**Kick-off: robotic lawn mower for large gardens**

Our dealers lose owners of large gardens, who want a lawn kept short without a weekly mowing day. We need a battery mower that works alone inside a boundary wire and returns to its station. Plan for 3,000 a year.

**Work**
- Lawn up to 5,000 m², cutting width 290 mm
- 7 h of mowing on a charge, at a mean draw of 55 W
- Slopes up to 40 %
- Owner sets the cut, from 30 mm or less to 60 mm or more

**Size and handling**
- At most 750 mm long, 350 mm high and 650 mm wide, including anything that swings out: it must pass narrow garden gates
- At most 18 kg, so that one person can carry it
- The lifting point holds 320 N upward

**Safety and weather**
- IEC 60335-2-107. The blade stands within 2 s when someone stops or lifts the mower
- A bump at working speed, from any side, is sensed and stays under 300 N
- Left outdoors all season, in rain and wet clippings: IPX4

**Must fit**
- Our present charging station: 5 A for a 25.9 V battery. Its two sprung contacts are 170 mm apart, press 278 to 288 mm above the ground, and need bare round metal 18 mm across.

**Cost**
- Factory cost of €700 apiece, with all tools written off over three years

**Who makes it**
We are a mid-sized garden machinery maker with our own machine shop, sheet-metal shop, welding and assembly. Regular suppliers cover castings, forgings, extrusions, pressings, every common way of forming plastics and rubber, coatings, electronics and catalogue parts.

Please come back with a layout, the main calculations and a verdict on each of these points.

## Design

## What the lawn and the slope ask for

At 32 m/min a 290 mm cut sweeps 0.29 × 32 × 60 = 560 m²/h. With 7 h of mowing and 3 h of charging, a day sweeps about 9,400 m², or the whole lawn nearly twice. That leaves room for overlap, so the speed is enough.

7 h at 55 W takes 385 Wh. Two packs of 25.9 V and 7.5 Ah hold 389 Wh; one would last half a shift.

I plan on 16.2 kg, or 159 N. A 40 % slope pulls with 59 N, and grass drags with about 15 N more. On tyres of 128 mm radius that makes 74 × 0.128 / 2 = 4.7 N m a wheel.

Shock cases: three times the whole weight on one drive wheel (480 N), and the whole weight on one front wheel (160 N).

## Layout choices

| Question | Chosen | Rejected | Why |
|---|---|---|---|
| Running gear | Two driven rear wheels, two casters | Four driven wheels | Two gear motors rated 8.7 N m cover the 4.7 N m; two more would add grip, but also cost and weight |
| Blade | One rigid four-armed blade | Small pivoting blades on a disc | It cuts both ways, so reversing it brings fresh edges into use; small blades need replacing more often |
| Blade drive | Motor on the blade's axis | Belt from a motor beside it | The stack fits under the height limit, so a belt buys nothing |
| Cutting height | Only the cutter moves | Body rises on its wheels | The owner lifts about 24 N instead of 159 N, and the drives stay fixed |
| Bump sensing | Whole shell floats | Bumper across the nose | A mower that turns on the spot also hits with its flanks |
| Shell | Thermoformed | Injection moulded | At 3,000 a year a moulding tool this large weighs on the €700 |

The blade's axis lies 205 mm ahead of the rear axle, and the swivels 361 mm ahead and 194 mm to each side. A turning caster then clears the blade shield by about 10 mm. The packs lie behind the axle, which puts an estimated 70 % of the weight on the drive wheels.

## Driving without drowning the gearbox

Each gear motor gives 8.7 N m at 40 rpm and 17 N m at peak. It bolts to a turned housing in the tub's side wall. Two 6001 bearings there carry the wheel, so the gearbox sees little but torque. With the wheel's middle 18 mm outside the outer bearing, 480 N bends the 12 mm shaft by 8.6 N m, or 51 MPa. At peak torque the keyseat is the shaft's weak place: taken as a 9.5 mm round with the M5 hole in it, it sees about 110 MPa of shear, against some 140 at yield.

A cross pin on the gearbox's shaft slides into an open slot, so the gear motor comes off without a press.

## A cutter that rises and floats

The blade motor gives 0.44 N m at 3,000 rpm, or 138 W. It stands in an aluminium cup, 80 mm across and sealed below, which slides in two acetal bushes. An M10 screw beside it moves the cup 1.5 mm a turn, from 25 to 70 mm. The thread locks itself. A fork on the cup rests on the nut, so a hump can lift the cutter another 10 mm.

That lift comes at the shield's rim, 152 mm off the axis, and tries to jam the cup. With bushes 83.5 mm apart overall it binds only above a friction of 83.5 / (2 × 152) = 0.27; greased acetal stays below that.

The shield's skirt reaches 6 mm below the blade all round. A comb in front lets grass in upright.

## Sensing bumps and lifting hands

Four soft rubber mounts carry the shell, and Hall sensors see it shift. At 0.54 m/s the mower carries ½ × 16.2 × 0.54² = 2.4 J. At 13 N/mm and 12.5 mm of travel the mounts take 1.0 J; then the shell meets the lid's flange. With free travel they would take it all in √(2 × 2,400 / 13) = 19 mm and peak at 250 N; the flange drives the peak higher. The two motor rotors, at 4,000 rpm, hold about 1 J more, which the controller must brake away in time.

A caster drops 4 mm when the nose is lifted, and a magnet reports it. Lifting the tail leaves the casters on the ground, so the aluminium handle bar is also a touch electrode. Key, stop button and handle each drop the motor relay without the controller. Its back contact puts a brake resistor across the motor supply. Alone, that leaves the blade at about 3,000 × e^(-2/0.9) = 325 rpm after 2 s; below half speed the controller must short the phases.

## Pieces and how they are made

| Pieces | Material | Process and what it asks |
|---|---|---|
| Shell | ASA, 3 mm | Thermoformed, routed: drafted walls, blended recesses |
| Tub, lid, cutter guide, shield, wheel discs and rims, caster halves, handle brackets | PA6-GF30 | Injection moulded: draft, even walls, thin ribs |
| Stop cap and its bush; stop foot and guide bushes | ASA; acetal | Injection moulded |
| Drive housings, wheel hubs, cup base | Aluminium 6061-T6 | Turned: their bores and seats must run true |
| Wheel shafts, pins, height screw, blade hub, axles, well washers | Stainless 303 | Turned |
| Caster arms; stems | Stainless 304 | Laser cut and bent; turned, then welded in |
| Blade | Stainless 420, 2 mm | Laser cut, hardened, tempered to about 30 HRC, ground |
| Caster beam | Aluminium A380 | Die cast: ribs and towers in one piece, bores finished |
| Tyres, treads, nose pads | EPDM | Moulded |
| Drive gaskets, pin bases; guide gasket | EPDM; foam | Die cut |

One caster half serves four places and one handle bracket two, which saves tools.

Gear motors, blade motor, packs, display, switches, bearings, seals and rubber mounts are bought.

## Leads that must move

The blade motor's lead has a free loop for height and float. Each lead from a shell mount runs in a 24 mm bow, so the shell can shift without pulling it. All the lid's leads but the two charging leads join in one loom with one plug, and the lid rises 200 mm with its leads still plugged in. Leads pass outer walls in sealing grommets.

## Building and opening it

The handle goes on the empty tub first, since its screws sit behind the packs. Then come the wheel drives, the cutting unit and the caster beam, each built on the bench. Boards, packs and lid follow, then wheels and shell. Shield and blade go on last. The blade comes off from below by four screws; packs and boards need the shell and lid off.

## Verdicts

| Target | Verdict |
|---|---|
| 5,000 m², 290 mm | Met by the sweep above; even coverage to be tested |
| 7 h at 55 W | To be tested: 389 / 55 = 7.1 h, with new packs drained fully. Aged packs fall short, so cells of higher capacity must be chosen |
| 40 % slope | Torque met, 4.7 of 8.7 N m. Grip to be tested: with the drag of the grass it needs about 74 / (0.7 × 159 × 0.93) = 0.71. Wet grass often gives less: lugs deeper than 4 mm or more weight on the drive wheels must be worked out |
| Cut 30 to 60 mm | Met, 25 to 70 mm |
| 750 × 650 × 350 mm | Met as drawn: about 665 long, 299 high, and 545 wide with both casters swung out. With the larger shell about 720 × 600, to be checked once it is drawn |
| 18 kg | Met as drawn, 16.2 kg; to be weighed again with the larger shell |
| 320 N lift | Bar met: 320 × 135.5 / 4 = 10.8 N m, 14 MPa of some 276 at yield. Brackets and tub wall to be tested |
| 2 s blade stop, rest of the standard | To be tested, also with gloved hands on the bar. The phases must be shorted even if the controller fails, and a tail lifted by the shell or in gloves needs its own lift sensor; neither is in the model yet |
| Bump under 300 N | Missed at the tail, where the rigid handle and the tyres stand out behind the shell, and at a caster swung outward. Elsewhere not shown: over 250 N expected, so the 25 mm of travel below must come first; sensing and force then to be tested |
| IPX4 | To be tested, as is a season among wet clippings; the 4 mm lid cord is squeezed to 3 |
| Station | Pins met: 18 mm across, 170 mm apart, bare from 273 to 293 mm. Its 5 A fills 15 Ah in 3 h. Docking, and keeping inside the boundary wire, to be tested |
| €700 | Not costed: parts, labour, and tools spread over 9,000 mowers must still be added up; served by the thermoformed shell, shared mouldings and two-wheel drive |

Weak spots of this layout: the rigid blade has no slip clutch, so the shield must keep stones away. The mounts absorb less than half of a full-speed bump. A caster swung outward stands outside the shell.

## Unfelt bumps and a blade that must not shatter

The shell must reach round the handle, tyres and swung-out casters, with room for a hand at the bar and 25 mm of free travel all round, which the lid, mounts and stop button must allow too; the bare 19 mm leaves nothing for softer rubber or a heavier shell. The mower then grows by some 12 mm at the nose, 43 at the tail and 28 on each side, to about 720 × 600 mm, and gains some weight.

A blade left fully hard could shatter on a stone. This one is tempered above 600 °C, to about 30 HRC, so that it bends instead; its softer edges need grinding more often and rust sooner. A test against a fixed steel rod must still prove it.

The model below doesn't have the larger shell yet. That shell, the rod test and the open verdicts hold up its release.

design.py (build123d, millimetres) builds the pieces and their assembly, and ends with product, the parts list, where each made piece names the folder of its shop programs. Its other words: bodies: what moves as one, the first standing still; joins: how the copies of a body hold; joints: a tree, each at 0 in the pose drawn; holds_by: the pair that keeps a setting, or hand, or load; lifted: off the floor for this move; stops: copies that meet at the end of a range; couples: gears, screws, belts and cables; rolls: how it runs on the floor; cables: drawn only; order: each copy with the way it comes from, and how far; show: about six seconds of the product at work; along: threaded on before the wire is fixed; yearly: how many are made in a year; spec: the ratings, loads, sizes and flows of such a product; drives: what moves each axis; unit: two parts of one bought reducer or screw. Part 1 of 3:

FILE: design.py
"""Robotic lawn mower for 5,000 m2: two driven rear wheels, two casters and a 290 mm star blade under a floating shell.

The origin lies on the ground under the rear axle. The nose points to -x, and the mower's left side to -y.
"""
import math
from functools import cache
from itertools import pairwise

from build123d import *


# Axes
AXLE_Z, WHEEL_Y = 128, 209
CASTER_X, CASTER_Y, CASTER_R, TRAIL = -361, 194, 47.5, 30
CASTER_SWING = {"left": 122, "right": 0}
BLADE_X = -205  # between the skirts
CUT_LOW, CUT, CUT_HIGH = 25, 45, 70  # cutting heights: least, as set, most
FLOAT, DROP, STOP_TRAVEL = 10, 4, 3  # cutter upward, casters downward, stop button
SIDES = {"left": -1, "right": 1}

# Shell: one row a station from tail to nose; in each, (x, half width, z) on the ridge, the deck, the deck's edge, both edges
# of the shoulder, the scoop's upper rim, its inner crease, the top of the skirt, and the skirt's foot below the trim line.
SHELL_ROWS = [
    [(135, 0, 45), (135, 70, 45), (135, 135, 45), (135, 150, 45), (135, 164, 45), (135, 176, 45), (135, 187, 45), (135, 212, 45), (135, 216, 10)],  # run-out, trimmed off
    [(113, 0, 50), (112, 70, 50), (110, 135, 50), (109, 150, 50), (108, 164, 50), (106, 176, 50), (104, 187, 50), (101, 212, 50), (101, 216, 10)],  # foot of the tail
    [(98, 0, 269), (97, 70, 261), (95, 135, 253), (94, 149, 264), (93, 163, 264), (91, 174, 260), (89, 185, 260), (86, 203, 261), (86, 218, 10)],  # tail
    [(30, 0, 278), (30, 75, 270), (30, 143, 260), (30, 159, 276), (30, 173, 276), (30, 185, 273), (30, 196, 276), (30, 218, 280), (30, 231, 10)],  # behind the axle
    [(-45, 0, 284), (-45, 80, 277), (-45, 150, 265), (-45, 167, 287), (-45, 181, 286), (-45, 193, 279), (-45, 204, 280), (-45, 228, 283), (-45, 241, 10)],  # crown of the arch
    [(-96, 0, 287), (-96, 82, 281), (-96, 154, 268), (-96, 172, 291), (-96, 186, 290), (-96, 199, 278), (-99, 203, 266), (-96, 233, 253), (-96, 247, 10)],  # scoop's rear corner
    [(-160, 0, 290), (-160, 84, 284), (-160, 155, 272), (-160, 174, 296), (-160, 188, 295), (-170, 200, 280), (-183, 212, 113), (-173, 243, 98), (-173, 251, 10)],  # back of the scoop's ledge
    [(-210, 0, 291), (-210, 84, 285), (-210, 154, 274), (-210, 174, 297), (-210, 188, 296), (-210, 201, 281), (-210, 210, 113), (-241, 244, 95), (-241, 251, 10)],  # front of that ledge
    [(-245, 0, 289), (-245, 82, 283), (-245, 152, 273), (-245, 172, 295), (-245, 185, 294), (-250, 199, 280), (-260, 200, 254), (-251, 242, 110), (-257, 249, 10)],  # fold in the scoop
    [(-280, 0, 285), (-280, 80, 279), (-280, 148, 269), (-280, 168, 290), (-278, 181, 289), (-270, 194, 279), (-272, 201, 266), (-293, 230, 208), (-293, 243, 10)],  # scoop's front corner
    [(-335, 0, 271), (-333, 72, 265), (-330, 139, 255), (-333, 158, 272), (-333, 171, 270), (-333, 182, 257), (-335, 205, 216), (-338, 229, 168), (-338, 239, 10)],  # middle of the cheek
    [(-392, 0, 246), (-386, 65, 241), (-380, 126, 233), (-389, 143, 245), (-388, 156, 242), (-387, 168, 228), (-386, 198, 178), (-384, 227, 125), (-386, 234, 10)],  # foot of the cheek
    [(-447, 0, 216), (-433, 58, 212), (-416, 111, 210), (-442, 125, 215), (-440, 139, 212), (-435, 153, 201), (-423, 182, 166), (-405, 215, 128), (-408, 227, 10)],  # brow
    [(-471, 0, 132), (-468, 42, 132), (-455, 80, 134), (-470, 94, 144), (-465, 113, 144), (-455, 141, 140), (-437, 178, 128), (-412, 212, 104), (-420, 221, 10)],  # back of the nose ledge
    [(-494, 0, 128), (-491, 42, 128), (-477, 80, 130), (-475, 93, 128), (-470, 113, 126), (-460, 141, 122), (-442, 178, 110), (-417, 211, 88), (-432, 217, 10)],  # front of that ledge
    [(-507, 0, 50), (-504, 42, 50), (-493, 79, 50), (-490, 92, 50), (-484, 112, 50), (-474, 140, 50), (-456, 177, 50), (-430, 208, 50), (-448, 214, 10)],  # foot of the nose
    [(-540, 0, 45), (-540, 42, 45), (-540, 79, 45), (-540, 92, 45), (-540, 112, 45), (-540, 140, 45), (-540, 177, 45), (-540, 205, 45), (-540, 210, 10)],  # run-out, trimmed off
]
SMOOTH = 60  # a blend this long leaves no crease
STATION_BLENDS = [(0, 0), (8, 8), (9, 9), (SMOOTH, SMOOTH), (SMOOTH, SMOOTH), (SMOOTH, 40), (SMOOTH, 14), (SMOOTH, 10), (SMOOTH, 7),
                  (SMOOTH, 8), (SMOOTH, SMOOTH), (SMOOTH, 14), (12, 8), (7, 7), (7, 7), (8, 8), (0, 0)]  # on the deck, on the flank
LINE_BLENDS = [7, SMOOTH, 7, 6, 7, 7, 10, 9, 0]  # from the ridge outward
SHELL_WALL = 3
TAIL_TRIM, SKIRT_TRIM, CHEEK_TRIM, NOSE_TRIM = 246, 70, 118, 89  # heights of the lower edge
ARCH_Y, NOSE_TRIM_X = 190, -400  # where the side's trim line begins and ends
SIDE_TRIM = [(160, TAIL_TRIM, 0), (84, TAIL_TRIM, 40), (22, 263, 90), (-60, 263, 62), (-110, 209, 110), (-137, 135, 110), (-137, SKIRT_TRIM, 7),
             (-251, SKIRT_TRIM, 12), (-274, 113, 14), (-370, CHEEK_TRIM, 100), (NOSE_TRIM_X, CHEEK_TRIM, 0)]  # x, z, radius
NOSE_TRIM_LINE = [(260, CHEEK_TRIM, 0), (168, CHEEK_TRIM, 6), (158, NOSE_TRIM, 8), (0, NOSE_TRIM, 0)]  # half width, z, radius
PAD_T = 8
CENTRE_PAD = [(-82, NOSE_TRIM), (82, NOSE_TRIM), (84, 122), (-84, 122)]  # seen from ahead: half width, z
CORNER_PAD = [(91, NOSE_TRIM), (154, NOSE_TRIM), (163, 121), (189, 121), (191, 153), (100, 133)]

# Deck: x, half width, radius and floor height of each recess
PIN_RECESS, WELL, STOP_RECESS = (-13, 85, 40, 264), (-200, 86, 27, 272), (-105, 0, 29, 279)
MOUNT_HOLE, PIN_HOLE, STOP_HOLE, DRAIN_D, DRAIN_R = 6.6, 10.5, 16, 5, 20.5
PIN_D, PIN_H, PIN_AF, PIN_HEX, PIN_DIMPLE = 18, 26, 19, 5, 3
PIN_BASE_D, PIN_BASE_H, PIN_BASE_SQUEEZE = 38, 4, 1
WELL_WASHER_D, WELL_WASHER_H, WELL_SINK = 40, 6, 13.44  # ISO 10642
STOP_D, STOP_TOP, STOP_H = 44, 293, 9
STOP_BOSS, STOP_STEM, STOP_WEB = -1, 11, 2.8  # the cap rides in the shell, on a foot that rests on the switch
STOP_FOOT, STOP_BUSH = (36, 3), (26, 2, 17)  # across and thick; flange across and thick, length

# Shell mounts: 4.5 N/mm each in shear and 13 N/mm in all at the nose. A collision at 0.54 m/s peaks at 230 N as the shell, 12.5 mm on, meets the lid's flange
BUFFER_D, BUFFER_H, BUFFER_THREAD, TAG_T = 20, 25, 8, 1
POST_AF, POST_H, POST_THREAD = 17, 14, 9
PIN_SPIGOT, STUD_L, STUD_RELIEF = 10, 8, (4.6, 2)  # the charging current and its contact pressure pass through metal alone

# Drive wheels, about the tyre's middle plane
TYRE_R, TYRE_W, LUG_H, LUGS, LUG_W = 128, 50, 4, 24, 17
TYRE_WALL, BEAD_R, BEAD_Z, BEAD_SQUEEZE = 6, 102, 6, 1.2
DISC_R, DISC_Z, DISC_T = 110, 14, 3
RIBS, RIB_FROM, RIB_TO, RIB_W, RIB_H = 16, 28, 85, 4, 3
RIM_SCREWS, RIM_SCREW_R = 8, 97
WHEEL_TURN = {"left": 5, "right": -3}
CAP_R, CAP_TOP, CAP_WALL, CAP_GRIP = 22, 22, 2, 0.7
HUB_AF, HUB_L, HUB_GROOVE = 22, 17, (21, 7, 10)

# Wheel drives, outward from the housing's flange
SEAT_Y, SEAT_BORE, SEAT_SCREW_R = 159, 58, 38
HOUSING_R, HOUSING_FLANGE, HOUSING_SPIGOT, SNOUT_D = 44, 6, 14, 36
SHAFT_D, SHAFT_HEAD_D, SHAFT_HEAD, SHAFT_THREAD = 12, 20, (-10, 9), 12
DRIVE_BEARING, SLEEVE_D, SLEEVE_L, SLEEVE_BORE = (12, 28, 8), 16, 11, 12.05  # 6001
BEARING_SEAT, JOURNAL, HUB_SEAT = 28.01, 12.01, 11.98  # H7, m5, f7
SEAL = (16, 30, 7)
KEY_W, KEY_L, KEY_DEPTH, KEYWAY_TO = 4, 14, 2.5, 7.8  # DIN 6885
GEARBOX_D, GEARBOX_L, GEARBOX_PILOT, GEARBOX_SCREW_R, GEARBOX_SHAFT = 52, 58, 32, 22, 10
CROSS_PIN_Z, DRIVE_SLOT, SOCKET_END = -6, (4.2, 7), 4  # the gear motor's pin slides into an open slot: width, depth
WHEEL_MOTOR_D, WHEEL_MOTOR_L, RATIO = 42, 62, 100
BEARING_Z = (SHAFT_HEAD[1], SHAFT_HEAD[1] + DRIVE_BEARING[2] + SLEEVE_L)
SNOUT_END = BEARING_Z[1] + DRIVE_BEARING[2] + SLEEVE_L - 1
HUB_Z = SNOUT_END + 1
KEY_Z = HUB_Z + HUB_L / 2 - 0.5
GASKET_T, GASKET_GAP, GASKET_W = 1.5, 1.2, 4  # as cut, as squeezed when the bosses meet, width
BONDED_SEAL, BONDED_LIP = (5.7, 7, 0, 1), (4.5, 5.7, -0.12, 1.12)  # ring and lip, under each screw whose hole leads inside

# Chassis
WALL, DRAFT = 3.5, 1.5
TUB_PLAN, TUB_CORNER = [(100, 148), (-250, 148), (-399, 92)], 20
BAY_Z, FLOOR_Z, STEP_X, RIM_Z = 88, 124, -41, 180
FLANGE_W, FLANGE_T, GROOVE, LIP, CORD = 17, 3, (-0.5, 4.5), 3, 4
LID_SCREWS = [(x, s * y) for s in (-1, 1) for x, y in [(112.5, 105), (112.5, 35), (60, 160.5), (-55, 160.5), (-150, 160.5), (-240, 160.5), (-335, 129.4), (-411.5, 55)]]
PEG_D, LID_PEGS = 4, [(-100, -160.5), (-100, 160.5)]
LID_Z = PIN_RECESS[3] - SHELL_WALL - POST_H - TAG_T - BUFFER_H
LID_INSET, LID_LEAN, LID_ROUND, BACK_SLOPE, FRONT_SLOPE = 3, 8, 8, 70, 29
SPINE, HUMP = (-165, 110, 64, 250), (-294, -138, 60, 266)  # over switch and radio, over the cutter: from x, to x, half width, top
SWITCH_Z, SWITCH_D, SWITCH_FLATS, PLUNGER_D, PLUNGER_TOP = SPINE[3], 19, 17, 14, 7.5
LID_GROMMETS, TUB_GROMMET = {"charge": (-96, 85), "rain": (-250, 86)}, (-358, 148)  # x, half width; x, z
GROMMET_HOLE, LEAD_D = 16, 4  # plugs and ring terminals pass through the holes
LEAD_BOW = 24  # each mount's lead bows so far outward, which lets the shell shift
LOOM_D, LOOM_POST, CLIP_REACH, CLIP_T = 7, (-45, 82), 11, 1.2
MOUNT_RING, SWITCH_RING, VENT, VENT_HOLE = (8, 1.5), (19, 1.5), (-310, 0), 12  # O-rings: bore, cord
DISPLAY_GLASS, DISPLAY_WINDOW = (44, 110), (34, 96)  # up the slope and across
GLASS_CORNER, WINDOW_CORNER, TAPE_T = 4, 2, 1
DISPLAY_UP, KEY_SWITCH_AT, KEY_TURN = 26, (96, 95, 201), 90  # up the slope; the key's place, and its turn from on to off
DORMER = (56, 110, 22, LID_Z + 5)  # it gives the key switch an upright wall
PACK, PACK_X, PACK_GAP, FOAM, FOAM_CORNER, FOAM_GAP = (60, 135, 74), 58, 11, (44, 88, 3), 4, 2
PACK_Z = BAY_Z + WALL + FOAM_GAP
PACK_POSTS, PACK_POST_L, CLAMP_PLATE = [(PACK_X - 13, 0), (PACK_X + 13, 0)], 65, (46, 204, 3)
CLAMP_PLATE_Z = PACK_Z + PACK[2] + FOAM_GAP

# Boards: middle, size and screw holes
BOARD_T, BOARD_Z = 1.6, 136
MAIN_BOARD = ((-88, 0), (80, 276), [(-30, y) for y in (-132, -48, 48, 132)] + [(34, y) for y in (-132, -61, 31, 132)])
COIL_BOARD = ((-376, 0), (28, 130), [(0, -34), (0, 34)])
RADIO_BOARD = ((20, 0), (56, 100), [(x, y) for x in (-23, 23) for y in (-45, 45)])
RADIO_Z = 234
SENSOR, SENSOR_PITCH = (46, 12, 6), 38
BUMP_SENSOR, BUMP_MAGNET_SIZE = (-54, 40), (15, 20)
BUMP_MAGNET = (BUMP_SENSOR[0] + 8, BUMP_SENSOR[1] - 8)  # off the sensor's axis both ways: a push of 30 N on the nose changes the field by 1.5 mT

# Cutting unit, upward from the blade's underside
BLADE_D, BLADE_T, BLADE_TIP, BLADE_WAIST, BEVEL, BEVEL_L = 290, 2, 24, 50, 20, 70
BLADE_HUB_D, BLADE_HUB_TOP, BLADE_SCREW_R, BLADE_SPIGOT, SET_SCREW_Z = 46, 12, 16, 16, 7.5
CUP_D, CUP_WALL, CUP_BASE, CUP_TOP, CUP_STOP_D, CUP_CAP_T = 80, 2.5, (13.5, 18, 26), 168, 86, 3
BLADE_MOTOR_D, BLADE_MOTOR_L, BLADE_MOTOR_PILOT, BLADE_MOTOR_SCREW_R, BLADE_SHAFT = 57, 76, 25, 22.5, 8
TIE_R, TIE_L, TIE_DEPTH, TIE_THREAD, CUP_WINDOW, CUP_LEAD_TURN = 32, 160, 7, 8.1, 36, -40  # the motor's plug passes through the window
O_RING, O_RING_GROOVE = (72, 2), (72.4, 20.5, 23.2)  # bore and cord; floor, from, to
SHIELD_R, SHIELD_BRIM, SHIELD_T, SHIELD_SKID, SHIELD_ROOF = 150, 159, 3, -6, (72, 22, 20)  # roof: radius and height of the crest, height of the brim
SHIELD_FINS, COMB_SLOTS, COMB_SLOT, SHIELD_KEY_HOLE = 72, 30, (8, 8), 10  # slot: width, top
GUIDE_R, GUIDE_T, GUIDE_SCREW_R, GUIDE_HOLE, WIPER = 89, 3.8, 82, 146, (80, 100, 7)
GUIDE_FOOT, GUIDE_Z, GUIDE_TOP = 100, FLOOR_Z - GASKET_GAP - GUIDE_T, CUT_LOW + CUP_TOP - 1
WIPER_SEAT, WIPER_LIP, GUIDE_GASKET_T = 99.5, (99, 2), 2  # lip under the seal: bore, height; the gasket as cut
GUIDE_SEAT, GUIDE_BEAD, GUIDE_SLIT = 85, (0.6, 2), 4.5  # bead: high, wide
GUIDE_BUSH = (CUP_D + 0.3, GUIDE_SEAT, 12)  # bore, outside, length
HEIGHT_AT, HEIGHT_THREAD, HEIGHT_SHANK, HEIGHT_BORE = (-62, 0), 10, 12, 12.1
HEIGHT_FOOT, HEIGHT_BOSS_TOP, HEIGHT_SOCKET, HEIGHT_RING = 107, 174, (5, 6), (9, 1.5)  # socket: key, depth
NUT_D, NUT_L, NUT_FLATS, NUT_BORE, NUT_FLANGE, FORK_W = 20, 15, 16, 12.5, 3, 32

# Casters, about the swivel axis
CASTER_W, CASTER_RIM_R, CASTER_SCREW_R, CASTER_BEARING, CASTER_BEARING_Z = 38, 43, 27, (8, 22, 7), 8  # 608
CASTER_SPACER, AXLE_THREAD, CASTER_SCREW_Z = (9, 12), 9, 3
ARM_T, ARM_W, ARM_Y, ARM_Z, ARM_BEND, ARM_KNEE = 4, 32, 23, 101, 5, 80
BEAM_W, BEAM_Z, TOWER_TOP, BUSH = 48, 108, 130, (10, 13, 10, 16, 1.5)
BEAM_SCREWS, BEAM_RIBS = [(x, y) for x in (-12, 12) for y in (-82, 82)], (22, 66, 100, 146, CASTER_Y)
BEAM_PEGS = [(12, -44), (12, 44)]
STEM_TOP, CLIP_Z = 143, TOWER_TOP + BUSH[4] + DROP
LIFT_SENSOR_Z, LIFT_SENSOR_TURN = STEM_TOP + 2, 45  # along the shell's cheek, clear of its travel

# Handle, from the tub's back wall
HANDLE_Y, HANDLE_W, GRIP_D, GRIP_THREAD, GRIP = 70, 20, 20, 14, (40, 135)
HANDLE_OUTLINE = [(0, 157, 4), (55, 148, 14), (53, 52, 6), (29, 52, 6), (26, 96, 10), (0, 98, 4)]  # x, z, radius
HANDLE_SCREWS, HANDLE_BOSS = (110, 143), 20
HANDLE_SEAL, HANDLE_SEAL_SEAT, HANDLE_STOP_Z = (4.2, 8), 9.4, 156.4
HANDLE_GROMMET, HANDLE_GROMMET_Z, HANDLE_LEAD_D = 12, 158, 2.5  # the bar is the electrode of a touch sensor

# Standard parts
PITCH = {3: 0.5, 4: 0.7, 5: 0.8, 6: 1, 10: 1.5}
PILOT = {2.9: 2.3, 3.5: 2.8, 4.2: 3.3}  # cored holes for thread-forming screws
INSERT, INSERT_FLOOR = {4: (5, 8)}, 0.4  # closed and knurled, for moulding in: outside, length
BUTTON_HEAD = {4: (7.6, 2.2, 2.5), 5: (9.5, 2.75, 3), 6: (10.5, 3.3, 4)}  # across, high, key
LOCK_NUT = {4: (7, 3.2, 5), 6: (10, 5.2, 7)}  # flats, hexagon, overall

# Sockets, from the middle of their board
POWER_X, SIGNAL_X = 33, -35.5
SOCKETS = {**{name: (POWER_X, y) for name, y in {"left motor": -95, "blade motor": -37, "left pack": -5, "right pack": 8, "charge": 20, "right motor": 113}.items()},
           **{name: (SIGNAL_X, y) for name, y in {"left lift": -118, "handle": -24, "coils": 24, "right lift": 118}.items()}, "lid": (SIGNAL_X + 1.5, 72)}
COIL_SOCKET, RADIO_SOCKET = (8, 20), (-21, -25)

LOW, HIGH = (Align.CENTER, Align.CENTER, Align.MIN), (Align.CENTER, Align.CENTER, Align.MAX)


def tan(degrees):
    return math.tan(math.radians(degrees))


def polar(radius, count, start=0):
    return [(radius * math.cos(a), radius * math.sin(a)) for a in (math.radians(start + 360 * k / count) for k in range(count))]


def both(points):
    """Each (x, half width) on the left and on the right."""
    return [(x, side * y) for x, y, *_ in points for side in (-1, 1)]


def outline(corners):
    """A face through (u, v) or (u, v, radius) corners."""
    with BuildSketch() as sketch:
        with BuildLine():
            Polyline([c[:2] for c in corners], close=True)
        make_face()
        for u, v, *radius in corners:
            if radius and radius[0]:
                fillet(sketch.vertices().sort_by_distance((u, v, 0))[0], radius[0])
    return sketch.sketch


def turned(corners):
    """A solid about z, from (r, z) or (r, z, radius) corners."""
    with BuildPart() as part:
        with BuildSketch(Plane.XZ):
            add(outline(corners))
        revolve(axis=Axis.Z)
    return part.part


def tube(bore, outside, z0, z1):
    return turned([(bore / 2, z0), (outside / 2, z0), (outside / 2, z1), (bore / 2, z1)])


def post(d, z0, z1, draft=0.7):
    """A moulded boss or core pin, d across at its tip z1 and wider at its root z0."""
    return turned([(0, z0), (d / 2 + abs(z1 - z0) * tan(draft), z0), (d / 2, z1), (0, z1)])


def cored(d, mouth, floor):
    """A moulded blind hole, d across at half its depth."""
    return post(d - abs(floor - mouth) * tan(0.55), mouth, floor, 0.55)


def rib(length, width, z0, z1):
    """A moulded rib along x, of that width at its tip z1."""
    lean = 2 * abs(z1 - z0) * tan(0.7)
    return loft([Pos(0, 0, z0) * Face.make_rect(length + lean, width + lean), Pos(0, 0, z1) * Face.make_rect(length, width)], ruled=True, mode=Mode.PRIVATE)


def tapped(d, depth):
    """A blind tapped hole down from z = 0: the thread, and the drilled hole that runs three pitches past it."""
    core, drilled = (d - PITCH[d]) / 2, depth + 3 * PITCH[d]
    return turned([(0, 0), (d / 2, 0), (d / 2, -depth), (core, -depth), (core, -drilled), (0, -drilled - core * tan(31))])


def blended(corners, blends, steps):
    """A run of points for each corner of a polyline: the blend that rounds it."""
    runs = [[corners[0]]]
    for before, corner, after, blend in zip(corners, corners[1:], corners[2:], blends[1:]):
        a, b = (corner + (end - corner) * min(0.42, blend / (end - corner).length) for end in (before, after))
        runs.append([a * (1 - t) ** 2 + corner * 2 * t * (1 - t) + b * t * t for t in (k / steps for k in range(steps + 1))])
    return runs + [[corners[-1]]]


def strips(sections):
    """Faces lofted through blended sections: a ruled strip up to each corner, then its blend through five sections."""
    spans = [span for k in range(0, len(sections) - 1, 5) for span in (sections[k:k + 2], sections[k + 1:k + 6]) if len(span) > 1]
    return [Shell.make_loft(span).faces().sort_by(Axis.Y) for span in spans]


# Shell

@cache
def shell_net():
    """Points and normals of the wall's middle, section by section."""
    def heading(run, k):
        return sum(((b - a).normalized() for a, b in pairwise(run[max(k - 1, 0):k + 2])), Vector())

    lines = [sum(blended([Vector(row[j]) for row in SHELL_ROWS], [b[j > 4] for b in STATION_BLENDS], 4), []) for j in range(len(LINE_BLENDS))]
    net = []
    for half in zip(*lines):
        runs = blended([Vector(p.X, -p.Y, p.Z) for p in half[:0:-1]] + list(half), LINE_BLENDS[:0:-1] + LINE_BLENDS, 3)
        net.append([p for run, following in pairwise(runs) for p in (*run, (run[-1] + following[0]) / 2)] + runs[-1])
    along = list(zip(*net))
    normals = [[heading(row, j).cross(heading(along[j], i)).normalized() for j in range(len(row))] for i, row in enumerate(net)]
    for end in (0, -1):  # both ends stay flat
        normals[end] = [Vector(0, n.Y, n.Z) for n in normals[end]]
    return [list(zip(*pair)) for pair in zip(net, normals)]


@cache
def shell_skin(offset):
    """The surface that lies so far outside the wall's middle: strips from tail to nose, each of five faces."""
    def curve(points):
        return Edge.make_bspline([p + n * offset for p, n in points], [0] * 3 + list(range(len(points) - 2)) + [len(points) - 3] * 3, 3)

    return strips([Wire([curve(row[a:b + 1]) for a, b in pairwise((0, 16, 31, 46, 61, 77))]) for row in shell_net()])


@cache
def shell_body(outer, inner=None):
    """The solid between two skins; without the inner one, all that lies under the outer."""
    def rim(skin):
        return ([[strip[side].edges().sort_by(Axis.Z)[0] for strip in skin] for side in (0, -1)]
                + [[face.edges().sort_by(Axis.X)[-1 - end] for face in skin[end]] for end in (0, -1)])

    def bridge(a, b):
        return Face.make_surface_from_curves(a, b if (a % 0.5).dot(b % 0.5) > 0 else b.reversed())

    faces, (left, right, *ends) = [face for strip in shell_skin(outer) for face in strip], rim(shell_skin(outer))
    if inner is None:
        faces += [*map(bridge, left, right), *(Face(Wire(end).close()) for end in ends)]
    else:
        faces += [face for strip in shell_skin(inner) for face in strip]
        faces += map(bridge, sum((left, right, *ends), []), sum(rim(shell_skin(inner)), []))
    return Solid(Shell(faces)).fix()


@cache
def skin_boxes():
    return [(face, face.bounding_box(optimal=False)) for strip in shell_skin(SHELL_WALL / 2) for face in strip]


@cache
def on_shell(start, way):
    """Where a line along one of the axes first meets the shell's outside."""
    near = [face for face, box in skin_boxes() if all(w or lo <= s <= hi for s, w, lo, hi in zip(start, way, box.min, box.max))]
    return min((p for face in near for p, _ in face.find_intersection_points(Axis(start, way))), key=lambda p: p.dot(Vector(way)))


def under_deck(x, y):
    """A place on the deck's underside, with z pointing down from it."""
    top, behind, beside = (on_shell((x + dx, y + dy, 400), (0, 0, -1)) for dx, dy in ((0, 0), (1, 0), (0, 1)))
    down = (beside - top).cross(behind - top).normalized()
    return Plane(top + down * SHELL_WALL, z_dir=down).location


def recess(x, y, radius, floor, grow):
    """The room of a round recess in the deck, with its floor and lip blended; grown by the wall, its underside."""
    spokes = []
    for c, s in polar(1, 16):
        lip, out = (on_shell((x + r * c, abs(y + r * s), 400), (0, 0, -1)).Z for r in (radius, radius + 12))
        mitre = grow * math.tan(math.atan2(lip - floor - 0.6, 2.5) / 2)
        corners = [(radius - 12, floor - grow), (radius - 2.5 + mitre, floor - grow), (radius + mitre, lip - grow - 0.6), (radius + 12, out - grow + 2), (radius + 12, 310)]
        spokes.append(sum(blended([Vector(x + r * c, y + r * s, z) for r, z in corners], [0, 2 + grow, 4.5 - 0.7 * grow, 1, 0], 4), []))
    rings = [Wire([Edge.make_spline(list(ring), periodic=True, parameters=list(range(len(ring) + 1)))]) for ring in zip(*spokes)]
    walls = [Shell.make_loft(span).face() for span in (rings[1:6], rings[5:7], rings[6:11], rings[10:12], [rings[11], rings[-1]])]
    return Solid(Shell([Face(rings[1]), *walls, Face(rings[-1])])).fix()


def recesses(grow):
    return [recess(x, side * y, radius, floor, grow) for x, y, radius, floor in (PIN_RECESS, WELL, STOP_RECESS) for side in ((-1, 1) if y else (1,))]


def in_floor(recess, offsets=(0,)):
    x, y, _, floor = recess
    return [(x, side * y + dy, floor) for side in ((-1, 1) if y else (1,)) for dy in offsets]


DRAINS = [point for wet in (WELL, STOP_RECESS) for point in in_floor(wet, (-DRAIN_R, DRAIN_R))]
DECK_HOLES = [(in_floor(PIN_RECESS), PIN_HOLE), (in_floor(WELL), MOUNT_HOLE), (in_floor(STOP_RECESS), STOP_HOLE), (DRAINS, DRAIN_D)]


def side_waste():
    return outline([*SIDE_TRIM, (NOSE_TRIM_X, 0), (SIDE_TRIM[0][0], 0)])


def nose_waste():
    half = [*NOSE_TRIM_LINE[-2::-1], (NOSE_TRIM_LINE[0][0], 0, 0)]
    return outline([*half, *((-y, z, r) for y, z, r in half[::-1])])


@cache
def make_shell():
    cups = [recess & shell_body(0.5) for recess in recesses(SHELL_WALL)]
    with BuildPart() as shell:
        add(shell_body(SHELL_WALL / 2, -SHELL_WALL / 2))
        for side in SIDES.values():  # wheel arch, skirt and caster step
            extrude(Plane.XZ.offset(-side * ARCH_Y) * side_waste(), 80, dir=(0, side, 0), mode=Mode.SUBTRACT)
        extrude(Plane.YZ.offset(NOSE_TRIM_X) * nose_waste(), 160, dir=(-1, 0, 0), mode=Mode.SUBTRACT)
        with Locations((120, 0, TAIL_TRIM)):
            Box(72, 2 * ARCH_Y + 10, TAIL_TRIM, align=HIGH, mode=Mode.SUBTRACT)
        add(cups)
        add(recesses(0), mode=Mode.SUBTRACT)
        for points, d in DECK_HOLES:
            with Locations(points):
                Cylinder(d / 2, 4 * SHELL_WALL, mode=Mode.SUBTRACT)
    return shell.part


@cache
def pad_bed(y0, y1, z0, z1):
    """A patch of the nose, a little larger than a pad."""
    ys, zs = ([a + (b - a) * k / count for k in range(count + 1)] for a, b, count in ((y0, y1, 12), (z0, z1, 3)))
    return Face.make_surface_from_array_of_points([[on_shell((-600, y, z), (1, 0, 0)) for y in ys] for z in zs], tol=0.05)


def pad(corners, bed, back=0):
    """A rubber pad that follows the nose, rounded toward its face."""
    with BuildPart() as part:
        add(Solid.extrude(Pos(back, 0, 0) * bed, (-PAD_T - back, 0, 0)))
        extrude(Plane.YZ.offset(NOSE_TRIM_X) * outline([(y, z, 4) for y, z in corners]), 130, dir=(-1, 0, 0), mode=Mode.INTERSECT)
        fillet(part.faces().sort_by(SortBy.AREA)[-2:].sort_by(Axis.X)[0].edges(), 2.5)
    return part.part


def centre_bed():
    return pad_bed(-86, 86, NOSE_TRIM - 3, 123)


def corner_bed():
    return pad_bed(89, 194, NOSE_TRIM - 3, 155)


def make_centre_pad():
    return pad(CENTRE_PAD, centre_bed())


@cache
def make_right_pad():
    return pad(CORNER_PAD, corner_bed())


def make_left_pad():
    with BuildPart() as part:
        add(mirror(make_right_pad(), Plane.XZ, mode=Mode.PRIVATE))
    return part.part


def stud(shoulder):
    """The corners of an M6 stud, from its tip up to a shoulder."""
    return [(2.3, shoulder - STUD_L), (3, shoulder - STUD_L + 0.7), (3, shoulder)]


def stud_relief(shoulder):
    return STUD_RELIEF[0], shoulder - STUD_RELIEF[1], shoulder


PIN_SHOULDER = -PIN_BASE_H - SHELL_WALL
PIN_FOOT = [*stud(PIN_SHOULDER), (PIN_SPIGOT / 2 - 0.3, PIN_SHOULDER), (PIN_SPIGOT / 2, PIN_SHOULDER + 0.3), (PIN_SPIGOT / 2, 0)]


def make_charging_pin():
    with BuildPart() as pin:
        with BuildSketch():
            RegularPolygon(PIN_AF / 2, 6, major_radius=False)
        extrude(amount=PIN_HEX)
        add(turned([(0, PIN_SHOULDER - STUD_L), *PIN_FOOT, (PIN_D / 2, 0), (PIN_D / 2, PIN_H - 1), (PIN_D / 2 - 1, PIN_H), (PIN_DIMPLE / 2, PIN_H), (0, PIN_H - PIN_DIMPLE / 2)]))
        add(tube(STUD_RELIEF[0], PIN_SPIGOT, *stud_relief(PIN_SHOULDER)[1:]), mode=Mode.SUBTRACT)
    return pin.part


def make_mount_post():
    """It clamps a ring terminal to its rubber mount, and carries the shell"""
    with BuildPart() as part:
        with BuildSketch():
            RegularPolygon(POST_AF / 2, 6, major_radius=False)
        extrude(amount=POST_H)
        add(turned([(0, -STUD_L), *stud(0), (0, 0)]))
        add(tube(STUD_RELIEF[0], POST_AF, *stud_relief(0)[1:]), mode=Mode.SUBTRACT)
        with Locations((0, 0, POST_H)):
            add(tapped(6, POST_THREAD), mode=Mode.SUBTRACT)
    return part.part


def make_pin_base():
    """Rubber, which the pin squeezes onto the shell."""
    return make_ring(PIN_HOLE, PIN_BASE_D, 0, PIN_BASE_H + PIN_BASE_SQUEEZE)


WELL_WASHER = [(7.5, WELL_WASHER_H), (14, WELL_WASHER_H - 1), (WELL_WASHER_D / 2 - 1, 3), (WELL_WASHER_D / 2, 2), (WELL_WASHER_D / 2, 0)]


def make_well_washer():
    with BuildPart() as washer:
        add(turned([(0, WELL_WASHER_H), *WELL_WASHER, (0, 0)]))
        with Locations((0, 0, WELL_WASHER_H)):
            CounterSinkHole(MOUNT_HOLE / 2, WELL_SINK / 2, counter_sink_angle=90)
    return washer.part


def insert_room(d):
    """What a moulded-in insert takes up, down from z = 0."""
    return tube(0, INSERT[d][0], -INSERT[d][1], 0)


STOP_CAP_Z, STOP_FOOT_Z = STOP_TOP - STOP_H, SWITCH_Z + PLUNGER_TOP
STOP_STEM_L = STOP_CAP_Z + STOP_BOSS - STOP_FOOT_Z


def make_stop_cap():
    r = STOP_D / 2
    with BuildPart() as cap:
        add(turned([(0, STOP_H), (r - 0.4, STOP_H - 0.6, 3.5), (r, 0), (r - 2.2, 0), (r - 2.6, STOP_H - 3, 1.2), (3.7, STOP_H - 2.5, 0.6), (3.55, STOP_BOSS), (0, STOP_BOSS)]))
        add(cored(PILOT[3.5], STOP_BOSS, STOP_H - 2.4), mode=Mode.SUBTRACT)
    return cap.part


def make_stop_foot():
    """Its disc stays on the switch wherever the shell is pushed"""
    r, thick = STOP_FOOT[0] / 2, STOP_FOOT[1]
    with BuildPart() as foot:
        add(turned([(0, 0), (r, 0), (r - 0.1, thick, 1), (STOP_STEM / 2 + 0.22, thick, 0.6), (STOP_STEM / 2, STOP_STEM_L, 0.5), (0, STOP_STEM_L)]))
        add([post(7.1, 0, STOP_STEM_L - STOP_WEB, 0.55), tube(0, 3.9, 0, STOP_STEM_L)], mode=Mode.SUBTRACT)
    return foot.part


def make_stop_bush():
    """It guides the foot's stem in the floor of the recess"""
    (flange, thick, length), bore, outside = STOP_BUSH, STOP_STEM / 2 + 0.3, STOP_HOLE / 2 - 0.05
    with BuildPart() as bush:
        add(turned([(bore + 0.17, thick), (flange / 2 - 0.1, thick, 0.6), (flange / 2, 0), (outside, 0), (outside - 0.16, thick - length, 0.5), (bore, thick - length)]))
    return bush.part


# Drive wheels

def make_tyre():
    half, tread = TYRE_W / 2, TYRE_R - LUG_H
    with BuildPart() as tyre:
        add(turned([(BEAD_R + 0.2, BEAD_Z), (BEAD_R + 0.2, DISC_Z), (DISC_R + 0.3, DISC_Z), (DISC_R + 0.5, DISC_Z + 2), (tread - 7, half, 5), (tread - 0.5, half, 3), (tread, 0),
                    (tread - 0.5, -half, 2), (tread - TYRE_WALL, -half), (tread - TYRE_WALL - 0.6, DISC_Z, 3), (DISC_R + 1, BEAD_Z)]))
        with PolarLocations((DISC_R + tread - 2) / 2, LUGS):  # ribs that carry the tread on the rim
            add(rib(tread - 2 - DISC_R - 0.4, 4, DISC_Z, -18))
        for side in (1, -1):  # two staggered rows of lugs
            section = outline([(tread - 2, 0), (TYRE_R, 0), (TYRE_R - 0.8, side * (half - 1), 3), (tread - 2, side * (half - 1))])
            lug = revolve(Plane.XZ * section, Axis.Z, math.degrees(LUG_W / TYRE_R), mode=Mode.PRIVATE)
            with PolarLocations(0, LUGS, start_angle=side * 90 / LUGS):
                add(lug)
    return tyre.part


def make_wheel_disc():
    face = DISC_Z + DISC_T
    with BuildPart() as disc:
        add(turned([(10.5, DISC_Z), (DISC_R, DISC_Z), (DISC_R - 0.1, face, 2), (10.5, face)]))
        add(tube(2 * CAP_R - 2 * CAP_WALL - 4, 2 * CAP_R - 2 * CAP_WALL + CAP_GRIP, face, CAP_TOP - CAP_WALL - 0.2))
        with BuildSketch(Plane.XY.offset(face), mode=Mode.PRIVATE) as foot:
            SlotOverall(RIB_TO - RIB_FROM, RIB_W)
        spoke = extrude(foot.sketch, RIB_H, taper=10, mode=Mode.PRIVATE)
        with PolarLocations((RIB_FROM + RIB_TO) / 2, RIBS):
            add(spoke.fillet(1, spoke.edges().group_by(Axis.Z)[-1]))
        with Locations([(*p, face) for p in polar(RIM_SCREW_R, RIM_SCREWS)]):
            CounterBoreHole(1.95, 3.7, 1.5)
        add(post(29.4, DISC_Z, DISC_Z - HUB_L + 2))  # boss round the hub
        with PolarLocations((13 + BEAD_R - 3.5) / 2, RIM_SCREWS, start_angle=180 / RIM_SCREWS):  # ribs, whose ends centre the rim
            add(rib(BEAD_R - 3.5 - 13, 1.8, DISC_Z, DISC_Z - 9))
        with Locations((0, 0, DISC_Z - HUB_L)):
            add(hub_blank(), mode=Mode.SUBTRACT)
    return disc.part


def make_wheel_rim():
    """The inner ring, which clamps the tyre's bead to the disc"""
    flange = BEAD_Z + BEAD_SQUEEZE
    with BuildPart() as rim:
        add(turned([(BEAD_R - 2.9, DISC_Z), (BEAD_R - 0.1, DISC_Z), (BEAD_R + 0.1, flange), (DISC_R + 0.3, flange), (DISC_R - 0.1, -18), (DISC_R - 2.4, -18),
                    (DISC_R - 2.8, flange - 3, 1), (BEAD_R - 2.7, flange - 3)]))
        with Locations(polar(RIM_SCREW_R, RIM_SCREWS)):
            add(post(7, DISC_Z, -4))
            add(cored(PILOT[3.5], DISC_Z, -2), mode=Mode.SUBTRACT)
    return rim.part


def make_wheel_cap():
    with BuildPart() as cap:
        add(turned([(0, CAP_TOP), (CAP_R - 0.2, CAP_TOP, 2), (CAP_R, DISC_Z + DISC_T), (CAP_R - CAP_WALL + 0.4, DISC_Z + DISC_T), (CAP_R - CAP_WALL, DISC_Z + DISC_T + 0.5),
                    (CAP_R - CAP_WALL, CAP_TOP - CAP_WALL), (0, CAP_TOP - CAP_WALL)]))
    return cap.part


def hub_blank():
    """A hexagon with a groove, which keys it in the disc."""
    with BuildPart() as blank:
        with BuildSketch():
            RegularPolygon(HUB_AF / 2, 6, major_radius=False)
        extrude(amount=HUB_L)
        add(tube(HUB_GROOVE[0], 30, *HUB_GROOVE[1:]), mode=Mode.SUBTRACT)
    return blank.part


def make_wheel_hub():
    with BuildPart() as hub:
        add(hub_blank())
        add(turned([(0, 0), (SHAFT_D / 2 + 0.5, 0), (SHAFT_D / 2, 0.5), (SHAFT_D / 2, HUB_L), (0, HUB_L)]), mode=Mode.SUBTRACT)
        Box(KEYWAY_TO, KEY_W, HUB_L, align=(Align.MIN, Align.CENTER, Align.MIN), mode=Mode.SUBTRACT)
    return hub.part


# Wheel drives

HOUSING_OUTSIDE = [(SNOUT_D / 2 - 0.5, SNOUT_END), (SNOUT_D / 2, SNOUT_END - 0.5), (SNOUT_D / 2, HOUSING_FLANGE), (HOUSING_R - 0.5, HOUSING_FLANGE), (HOUSING_R, HOUSING_FLANGE - 0.5),
                   (HOUSING_R, 0), (SEAT_BORE / 2 - 0.3, 0), (SEAT_BORE / 2 - 0.3, 1 - HOUSING_SPIGOT), (SEAT_BORE / 2 - 1.3, -HOUSING_SPIGOT)]
HOUSING_INBOARD = [(GEARBOX_PILOT / 2 + 0.5, -HOUSING_SPIGOT), (GEARBOX_PILOT / 2, 0.5 - HOUSING_SPIGOT), (GEARBOX_PILOT / 2, 2), (12, BEARING_Z[0] - 3)]
HOUSING_OUTBOARD = [(SEAL[1] / 2 + 0.3, SNOUT_END), (SEAL[1] / 2, SNOUT_END - 0.8), (SEAL[1] / 2, SNOUT_END - SEAL[2] - 0.3), (BEARING_SEAT / 2 + 0.3, SNOUT_END - SEAL[2] - 0.3),
                    (BEARING_SEAT / 2, SNOUT_END - SEAL[2] - 0.7), (BEARING_SEAT / 2, BEARING_Z[0]), (12, BEARING_Z[0])]
CIRCLIP_GROOVE = (29.4, BEARING_Z[1] + DRIVE_BEARING[2], BEARING_Z[1] + DRIVE_BEARING[2] + 1.3)  # DIN 472
SEAT_SCREWS, GEARBOX_SCREWS = polar(SEAT_SCREW_R, 4, 45), polar(GEARBOX_SCREW_R, 4)


def make_drive_housing():
    with BuildPart() as housing:
        add(turned([*HOUSING_OUTSIDE, *HOUSING_INBOARD, *HOUSING_OUTBOARD[::-1]]))
        add(tube(0, *CIRCLIP_GROOVE), mode=Mode.SUBTRACT)
        with Locations([(*p, HOUSING_FLANGE) for p in SEAT_SCREWS + GEARBOX_SCREWS]):
            Cylinder(2.25, HOUSING_FLANGE + HOUSING_SPIGOT, align=HIGH, mode=Mode.SUBTRACT)
    return housing.part


SHAFT_END = HUB_Z + HUB_L - 0.5
SHAFT_OUTSIDE = [(SHAFT_D / 2 - 0.5, SHAFT_END), (HUB_SEAT / 2, SHAFT_END - 0.8), (HUB_SEAT / 2, HUB_Z - 9), (JOURNAL / 2, HUB_Z - 10), (JOURNAL / 2, SHAFT_HEAD[1]),
                 (SLEEVE_D / 2, SHAFT_HEAD[1]), (SLEEVE_D / 2, SHAFT_HEAD[1] - 1), (SHAFT_HEAD_D / 2, SHAFT_HEAD[1] - 3), (SHAFT_HEAD_D / 2, SHAFT_HEAD[0])]


def make_wheel_shaft():
    socket = GEARBOX_SHAFT / 2
    with BuildPart() as shaft:
        add(turned([(0, SHAFT_END), *SHAFT_OUTSIDE, (socket + 0.5, SHAFT_HEAD[0]), (socket, SHAFT_HEAD[0] + 0.5), (socket, SOCKET_END), (0, SOCKET_END + socket * tan(20))]))
        with Locations((0, 0, SHAFT_END)):
            add(tapped(5, SHAFT_THREAD), mode=Mode.SUBTRACT)
        with BuildSketch(Plane.YZ.offset(SHAFT_D / 2 - KEY_DEPTH)):
            with Locations((0, KEY_Z)):
                SlotOverall(KEY_L, KEY_W, rotation=90)
        extrude(amount=KEY_W, mode=Mode.SUBTRACT)
        with Locations((0, 0, SHAFT_HEAD[0])):
            Box(SHAFT_HEAD_D + 2, *DRIVE_SLOT, align=LOW, mode=Mode.SUBTRACT)
    return shaft.part


SLEEVE_OUTSIDE = [(SLEEVE_D / 2 - 0.3, 0), (SLEEVE_D / 2, 0.8), (SLEEVE_D / 2, SLEEVE_L)]
SLEEVE_INSIDE = [(SLEEVE_BORE / 2 + 0.5, 0), (SLEEVE_BORE / 2, 0.5), (SLEEVE_BORE / 2, SLEEVE_L)]


def make_shaft_sleeve():
    with BuildPart() as sleeve:
        add(turned([*SLEEVE_OUTSIDE, *SLEEVE_INSIDE[::-1]]))
    return sleeve.part


def make_drive_gasket():
    return make_ring(SEAT_BORE, SEAT_BORE + 2 * GASKET_W, 0, GASKET_T)


GEARBOX_BACK = -HOUSING_SPIGOT - GEARBOX_L


def make_gearbox_case():
    with BuildPart() as case:
        add(turned([(6.1, 3 - HOUSING_SPIGOT), (GEARBOX_PILOT / 2 - 0.02, 3 - HOUSING_SPIGOT), (GEARBOX_PILOT / 2 - 0.02, -HOUSING_SPIGOT), (GEARBOX_D / 2, -HOUSING_SPIGOT), (GEARBOX_D / 2, GEARBOX_BACK, 1),
                    (6.1, GEARBOX_BACK), (6.1, GEARBOX_BACK + 6), (20.5, GEARBOX_BACK + 6), (20.5, -HOUSING_SPIGOT - 15), (6.1, -HOUSING_SPIGOT - 15)]))
        with Locations([(*p, -HOUSING_SPIGOT) for p in GEARBOX_SCREWS]):
            Cylinder(2, 12, align=HIGH, mode=Mode.SUBTRACT)
    return case.part


def make_gearbox_carrier():
    with BuildPart() as carrier:
        add(turned([(0, SOCKET_END - 1), (GEARBOX_SHAFT / 2 - 0.01, SOCKET_END - 1), (GEARBOX_SHAFT / 2 - 0.01, SHAFT_HEAD[0]), (6.05, SHAFT_HEAD[0]), (6.05, -HOUSING_SPIGOT - 15.1), (20, -HOUSING_SPIGOT - 15.1),
                    (20, GEARBOX_BACK + 6.1), (5, GEARBOX_BACK + 6.1), (5, GEARBOX_BACK + 17), (0, GEARBOX_BACK + 17)]))
        with Locations((0, 0, CROSS_PIN_Z)):
            Cylinder(2, GEARBOX_SHAFT + 2, rotation=(0, 90, 0), mode=Mode.SUBTRACT)
    return carrier.part


def make_wheel_motor_stator():
    back = GEARBOX_BACK - WHEEL_MOTOR_L
    with BuildPart() as stator:
        add(turned([(2.55, GEARBOX_BACK), (WHEEL_MOTOR_D / 2, GEARBOX_BACK), (WHEEL_MOTOR_D / 2, back, 2), (0, back), (0, back + 3), (2.55, back + 3), (2.55, back + 12), (11, back + 12),
                    (11, GEARBOX_BACK - 8), (2.55, GEARBOX_BACK - 8)]))
    return stator.part


def make_wheel_motor_rotor():
    back = GEARBOX_BACK - WHEEL_MOTOR_L
    with BuildPart() as rotor:
        add(turned([(0, GEARBOX_BACK + 16), (4.5, GEARBOX_BACK + 16), (4.5, GEARBOX_BACK + 7), (2.5, GEARBOX_BACK + 7), (2.5, GEARBOX_BACK - 8.1), (10.5, GEARBOX_BACK - 8.1), (10.5, back + 12.1),
                    (2.5, back + 12.1), (2.5, back + 4), (0, back + 4)]))
    return rotor.part


# Chassis

def tub_outline(out, z):
    """The tub's plan at the rim, so much further out, lying at that height."""
    corners = [(x, y, TUB_CORNER) for x, y in TUB_PLAN] + [(x, -y, TUB_CORNER) for x, y in TUB_PLAN[::-1]]
    return Pos(0, 0, z) * Face(outline(corners).wire().offset_2d(out) if out else outline(corners).wire())


def tub_ring(inside, outside, z0, z1):
    return Solid.extrude(tub_outline(outside, z0), (0, 0, z1 - z0)) - Solid.extrude(tub_outline(inside, z0), (0, 0, z1 - z0))


@cache
def tub_body(inset):
    """The drafted tub with its stepped floor; inset by the wall, the room in it."""
    depth = RIM_Z - BAY_Z + 2
    floor = [(120, BAY_Z + inset), (STEP_X + 0.9 * inset, BAY_Z + inset, 12 - inset), (STEP_X - 5 + 0.9 * inset, FLOOR_Z + inset, 4 + inset), (-430, FLOOR_Z + inset), (-430, RIM_Z + 1), (120, RIM_Z + 1)]
    with BuildPart() as body:
        loft([tub_outline(-inset, RIM_Z), tub_outline(-inset - depth * tan(DRAFT), RIM_Z - depth)], ruled=True)
        extrude(Plane.XZ * outline(floor), 200, both=True, mode=Mode.INTERSECT)
        walls = [face for face in body.faces() if face.bounding_box().max.Z > RIM_Z - 0.1 > face.bounding_box().min.Z]
        fillet([edge for face in walls for edge in face.edges() if edge.bounding_box().max.Z < FLOOR_Z + inset + 0.1], 7 - inset)
    return body.part


def drive_plane(side):
    return Plane((0, side * SEAT_Y, AXLE_Z), x_dir=(1, 0, 0), z_dir=(0, side, 0))


def handle_place(side):
    """A bracket lies on the tub's drafted back."""
    return Pos(TUB_PLAN[0][0], side * HANDLE_Y, RIM_Z) * Rot(0, DRAFT, 0) * Pos(0, 0, -RIM_Z)


def tub_grommet(side):
    """On the slanted wall beside a caster."""
    (x0, y0), (x1, y1), (x, z) = *TUB_PLAN[1:], TUB_GROMMET
    out = Vector(y1 - y0, side * (x0 - x1)).normalized()
    rim = Vector(x, side * (y0 + (x - x0) * (y1 - y0) / (x1 - x0)), z)
    return Plane(rim - out * (RIM_Z - z) * tan(DRAFT), x_dir=out.cross(Vector(0, 0, 1)), z_dir=out - Vector(0, 0, tan(DRAFT))).location


def board_holes(board):
    return [(board[0][0] + x, board[0][1] + y) for x, y in board[2]]


GUIDE_SCREWS = polar(GUIDE_SCREW_R, 6, 30)
UNDER_SCREWS = [(BLADE_X + x, y) for x, y in GUIDE_SCREWS] + [(CASTER_X + x, y) for x, y in BEAM_SCREWS]
HANDLE_HOLES = [handle_place(side) * Pos(0, 0, z) * Rot(0, 90, 0) for side in SIDES.values() for z in HANDLE_SCREWS]
TUB_GROMMETS, BACK_GROMMET = [tub_grommet(side) for side in SIDES.values()], handle_place(0) * Pos(0, 0, HANDLE_GROMMET_Z) * Rot(0, 90, 0)
WALL_HOLES = [(HANDLE_HOLES, 4.5), (TUB_GROMMETS, GROMMET_HOLE), ([BACK_GROMMET], HANDLE_GROMMET)]

def drive_seat():
    """A ring for the gasket and four bosses that the housing bears on, tied by ribs."""
    root = TUB_PLAN[0][1] - WALL - SEAT_Y
    with BuildPart() as seat:
        add(post(SEAT_BORE + 6, root, -GASKET_GAP))
        with Locations(SEAT_SCREWS):
            add(post(8.5, root, 0))
        with PolarLocations(SEAT_BORE / 2 + 4, 4, start_angle=45):
            add(rib(4, 2, root, -GASKET_GAP))
    return seat.part


@cache
def moulded_tub():
    floor, post_top = FLOOR_Z + WALL, CLAMP_PLATE_Z - PACK_POST_L
    with BuildPart() as tub:
        add(tub_body(0))
        for side in SIDES.values():
            add(drive_plane(side) * drive_seat())
        add(tub_body(WALL), mode=Mode.SUBTRACT)
        add(tub_ring(-1, FLANGE_W, RIM_Z - LIP - FLANGE_T, RIM_Z - LIP))
        add(tub_ring(GROOVE[1], GROOVE[1] + 2, RIM_Z - LIP, RIM_Z))
        add(tub_ring(*GROOVE, RIM_Z - LIP, RIM_Z), mode=Mode.SUBTRACT)
        with Locations(LID_SCREWS):
            add([post(7.2, RIM_Z - LIP, RIM_Z), post(7.2, RIM_Z - LIP, RIM_Z - 17)])
            add(cored(PILOT[3.5], RIM_Z, RIM_Z - 14.5), mode=Mode.SUBTRACT)
        add([Pos(p) * post(PEG_D, RIM_Z - LIP, RIM_Z + FLANGE_T + 2) for p in LID_PEGS] + [Pos(CASTER_X + x, y) * post(PEG_D, FLOOR_Z, FLOOR_Z - WALL) for x, y in BEAM_PEGS])
        with Locations(both([(TUB_PLAN[0][0], HANDLE_Y)])):  # ribs that locate the handle's brackets, and take their lift
            add([Pos(0, side * (HANDLE_W / 2 + 1.3)) * rib(5, 1.8, RIM_Z - LIP - 1, HANDLE_SCREWS[1]) for side in SIDES.values()] + [Pos(2, 0) * rib(9, 3, RIM_Z - LIP - 1, HANDLE_STOP_Z)])
        for side in SIDES.values():  # drive seats
            add(drive_plane(side) * post(SEAT_BORE, 0, -24, 0.6), mode=Mode.SUBTRACT)
            add([drive_plane(side) * Pos(p) * cored(PILOT[4.2], 0, -11.5) for p in SEAT_SCREWS], mode=Mode.SUBTRACT)
        with Locations(UNDER_SCREWS):  # blind bosses for the guide and the caster beam
            add(post(8.5, floor - 1, FLOOR_Z + 18))
            add(cored(PILOT[4.2], FLOOR_Z, FLOOR_Z + 15.5), mode=Mode.SUBTRACT)
        with Locations((BLADE_X, 0)):
            add(cored(GUIDE_HOLE, FLOOR_Z, floor), mode=Mode.SUBTRACT)
        with Locations(board_holes(MAIN_BOARD) + board_holes(COIL_BOARD)):
            add(post(6.4, floor - 1, BOARD_Z))
            add(cored(PILOT[2.9], BOARD_Z, floor - 0.5), mode=Mode.SUBTRACT)
        with Locations(PACK_POSTS):
            add(post(9.5, BAY_Z + 2, post_top))
            add([Pos(0, 0, post_top) * insert_room(4), post(5, BAY_Z, post_top - 11)], mode=Mode.SUBTRACT)
        with Locations([(PACK_X - PACK[0] / 2 - 1.3, side * 70) for side in SIDES.values()]):  # battery bay's front
            add(rib(90, 1.8, BAY_Z + 2, BAY_Z + 12), rotation=(0, 0, 90))
        with Locations([(PACK_X + PACK[0] / 2 + 5.2, y) for y in (-110, -35, 35, 110)]):  # its back, which keeps the packs off the handle's screws, and its ends
            add(rib(8.4, 1.8, BAY_Z + 2, BAY_Z + 60))
        with Locations([(PACK_X + dx, side * (PACK[1] + PACK_GAP / 2 + 2.3)) for dx in (-12, 12) for side in SIDES.values()]):
            add(rib(3, 1.8, BAY_Z + 3, BAY_Z + 40), rotation=(0, 0, 90))
        for x, y, length in ((-238, 104, 100), (-319, 28, 70)):  # floor ribs
            with Locations(both([(x, y)])):
                add(rib(length, 1.8, floor - 1, floor + 8))
    return tub.part


def make_tub():
    with BuildPart() as tub:
        add(moulded_tub())
        for places, d in WALL_HOLES:
            with Locations(places):
                Cylinder(d / 2, 8, mode=Mode.SUBTRACT)
    return tub.part


def make_lid_seal():
    path = tub_outline(sum(GROOVE) / 2, 0).outer_wire()
    with BuildPart() as seal:
        sweep(Plane(path @ 0, z_dir=path % 0) * Face(Wire.make_circle(CORD / 2)), path)
    return seal.part


LID_FOOT = RIM_Z + FLANGE_T
BACK_FOOT = Plane((TUB_PLAN[0][0] - LID_INSET, 0, LID_FOOT), x_dir=(1, 0, -tan(BACK_SLOPE)), z_dir=(tan(BACK_SLOPE), 0, 1))
FRONT_FOOT = Plane((TUB_PLAN[2][0] + LID_INSET, 0, LID_FOOT), z_dir=(-tan(FRONT_SLOPE), 0, 1))
DISPLAY, KEY_SWITCH = BACK_FOOT.location * Pos(-DISPLAY_UP, 0), Pos(KEY_SWITCH_AT) * Rot(0, 89, 0)
WELL_PAD_Z = LID_Z + WELL[3] - PIN_RECESS[3]


def lid_dome(plan, foot, low, top, inset, slopes):
    """Leaning walls on a plan that lies at the height foot, cut by the slopes and rounded."""
    wire = outline(plan + [(x, -y) for x, y in plan[::-1]]).wire()
    with BuildPart() as dome:
        loft([Pos(0, 0, z) * Face(wire.offset_2d(-inset - (z - foot) * tan(LID_LEAN), Kind.INTERSECTION)) for z in (low, top - inset)], ruled=True)
        for slope in slopes:
            split(bisect_by=slope.offset(-inset), keep=Keep.BOTTOM)
        fillet([edge for edge in dome.edges() if edge.bounding_box().max.Z > low + 1], LID_ROUND - inset)
    return dome.part


@cache
def lid_body(inset):
    """The lid's dome with its spine, hump and dormer, and the pads of the front mounts; inset by the wall, the room under it."""
    (back, wide), corner, (front, narrow) = TUB_PLAN
    with BuildPart() as body:
        add(lid_dome([(back + 40, wide), corner, (2 * front - corner[0], 2 * narrow - wide)], LID_FOOT - LID_INSET / tan(LID_LEAN), RIM_Z - 8, LID_Z, inset, [BACK_FOOT, FRONT_FOOT]))
        for x0, x1, half, top in (SPINE, HUMP):
            add(lid_dome([(x1, half), (x0, half)], LID_Z, LID_Z - 2 * LID_ROUND, top, inset, [BACK_FOOT]))
        x0, x1, half, top = DORMER
        add(Pos(0, KEY_SWITCH_AT[1]) * lid_dome([(x1, half), (x0, half)], LID_Z, RIM_Z - 8, top, inset, [Plane(KEY_SWITCH)]))
        split(bisect_by=Plane.XY.offset(RIM_Z))
        with Locations(both([WELL])):
            r = BUFFER_D / 2 + 6 - inset
            add(turned([(0, LID_Z - 5), (r + 2, LID_Z - 5), (r, WELL_PAD_Z - inset, 5 - inset), (0, WELL_PAD_Z - inset)]))
    return body.part


BUMP_SCREWS = [(x + dx, y) for x, y in both([BUMP_SENSOR]) for dx in (-SENSOR_PITCH / 2, SENSOR_PITCH / 2)]
BUMP_SENSOR_Z, LOOM_POST_Z = SWITCH_Z - WALL - 7, LID_Z - WALL - 8


def ring_seat(ring):
    """The room of an O-ring, down from z = 0."""
    return tube(0, ring[0] + 2 * ring[1] + 0.6, -GASKET_GAP, 0)


def flatted(d, flats, z0, z1):
    """A round with two flats, which keep a switch from turning in its hole."""
    with BuildPart() as part:
        add(tube(0, d, z0, z1))
        with Locations((0, 0, z0)):
            Box(d, flats, z1 - z0, align=LOW, mode=Mode.INTERSECT)
    return part.part


def back_openings():
    """The display's window, the key switch's hole and its O-ring's seat, all cored along x."""
    with BuildSketch(Plane(DISPLAY), mode=Mode.PRIVATE) as window:
        with Locations((WALL / 2 / tan(BACK_SLOPE), 0)):
            RectangleRounded(*DISPLAY_WINDOW, WINDOW_CORNER)
    hole, seat = (KEY_SWITCH * shape.faces().sort_by(Axis.Z)[-1] for shape in (flatted(SWITCH_D + 0.3, SWITCH_FLATS + 0.2, -WALL, 0), ring_seat(SWITCH_RING)))
    return [Solid.extrude(face, (-depth, 0, 0)) for face, depth in ((window.sketch.face(), WALL + 1), (hole, WALL + 1), (seat, GASKET_GAP))]


@cache
def make_lid():
    with BuildPart() as lid:
        add(lid_body(0))
        add(Solid.extrude(tub_outline(FLANGE_W, RIM_Z), (0, 0, FLANGE_T)))
        add(lid_body(WALL), mode=Mode.SUBTRACT)
        for points, d, top, z in ((board_holes(RADIO_BOARD), 2.9, SWITCH_Z, RADIO_Z + BOARD_T), (BUMP_SCREWS, 2.9, SWITCH_Z, BUMP_SENSOR_Z), ([LOOM_POST], 3.5, LID_Z, LOOM_POST_Z)):
            with Locations(points):
                add(post(d + 3.5, top - 2, z))
                add(cored(PILOT[d], z, top - 2.5), mode=Mode.SUBTRACT)
        with Locations(both([(-110, 122)])):
            add(rib(120, 1.8, LID_Z - 2, LID_Z - 11))
        holes = [(LID_SCREWS, 3.9), (LID_PEGS, PEG_D + 0.4), (both([PIN_RECESS, WELL]), MOUNT_HOLE), (both(LID_GROMMETS.values()), GROMMET_HOLE), ([VENT], VENT_HOLE), ([STOP_RECESS[:2]], SWITCH_D + 0.2)]
        for points, d in holes:
            with Locations(points):
                add(tube(0, d, RIM_Z, SWITCH_Z), mode=Mode.SUBTRACT)
        for points, z, ring in ((both([PIN_RECESS]), LID_Z, MOUNT_RING), (both([WELL]), WELL_PAD_Z, MOUNT_RING), ([STOP_RECESS[:2]], SWITCH_Z, SWITCH_RING)):
            with Locations([(*p, z) for p in points]):
                add(ring_seat(ring), mode=Mode.SUBTRACT)
        add(back_openings(), mode=Mode.SUBTRACT)
    return lid.part
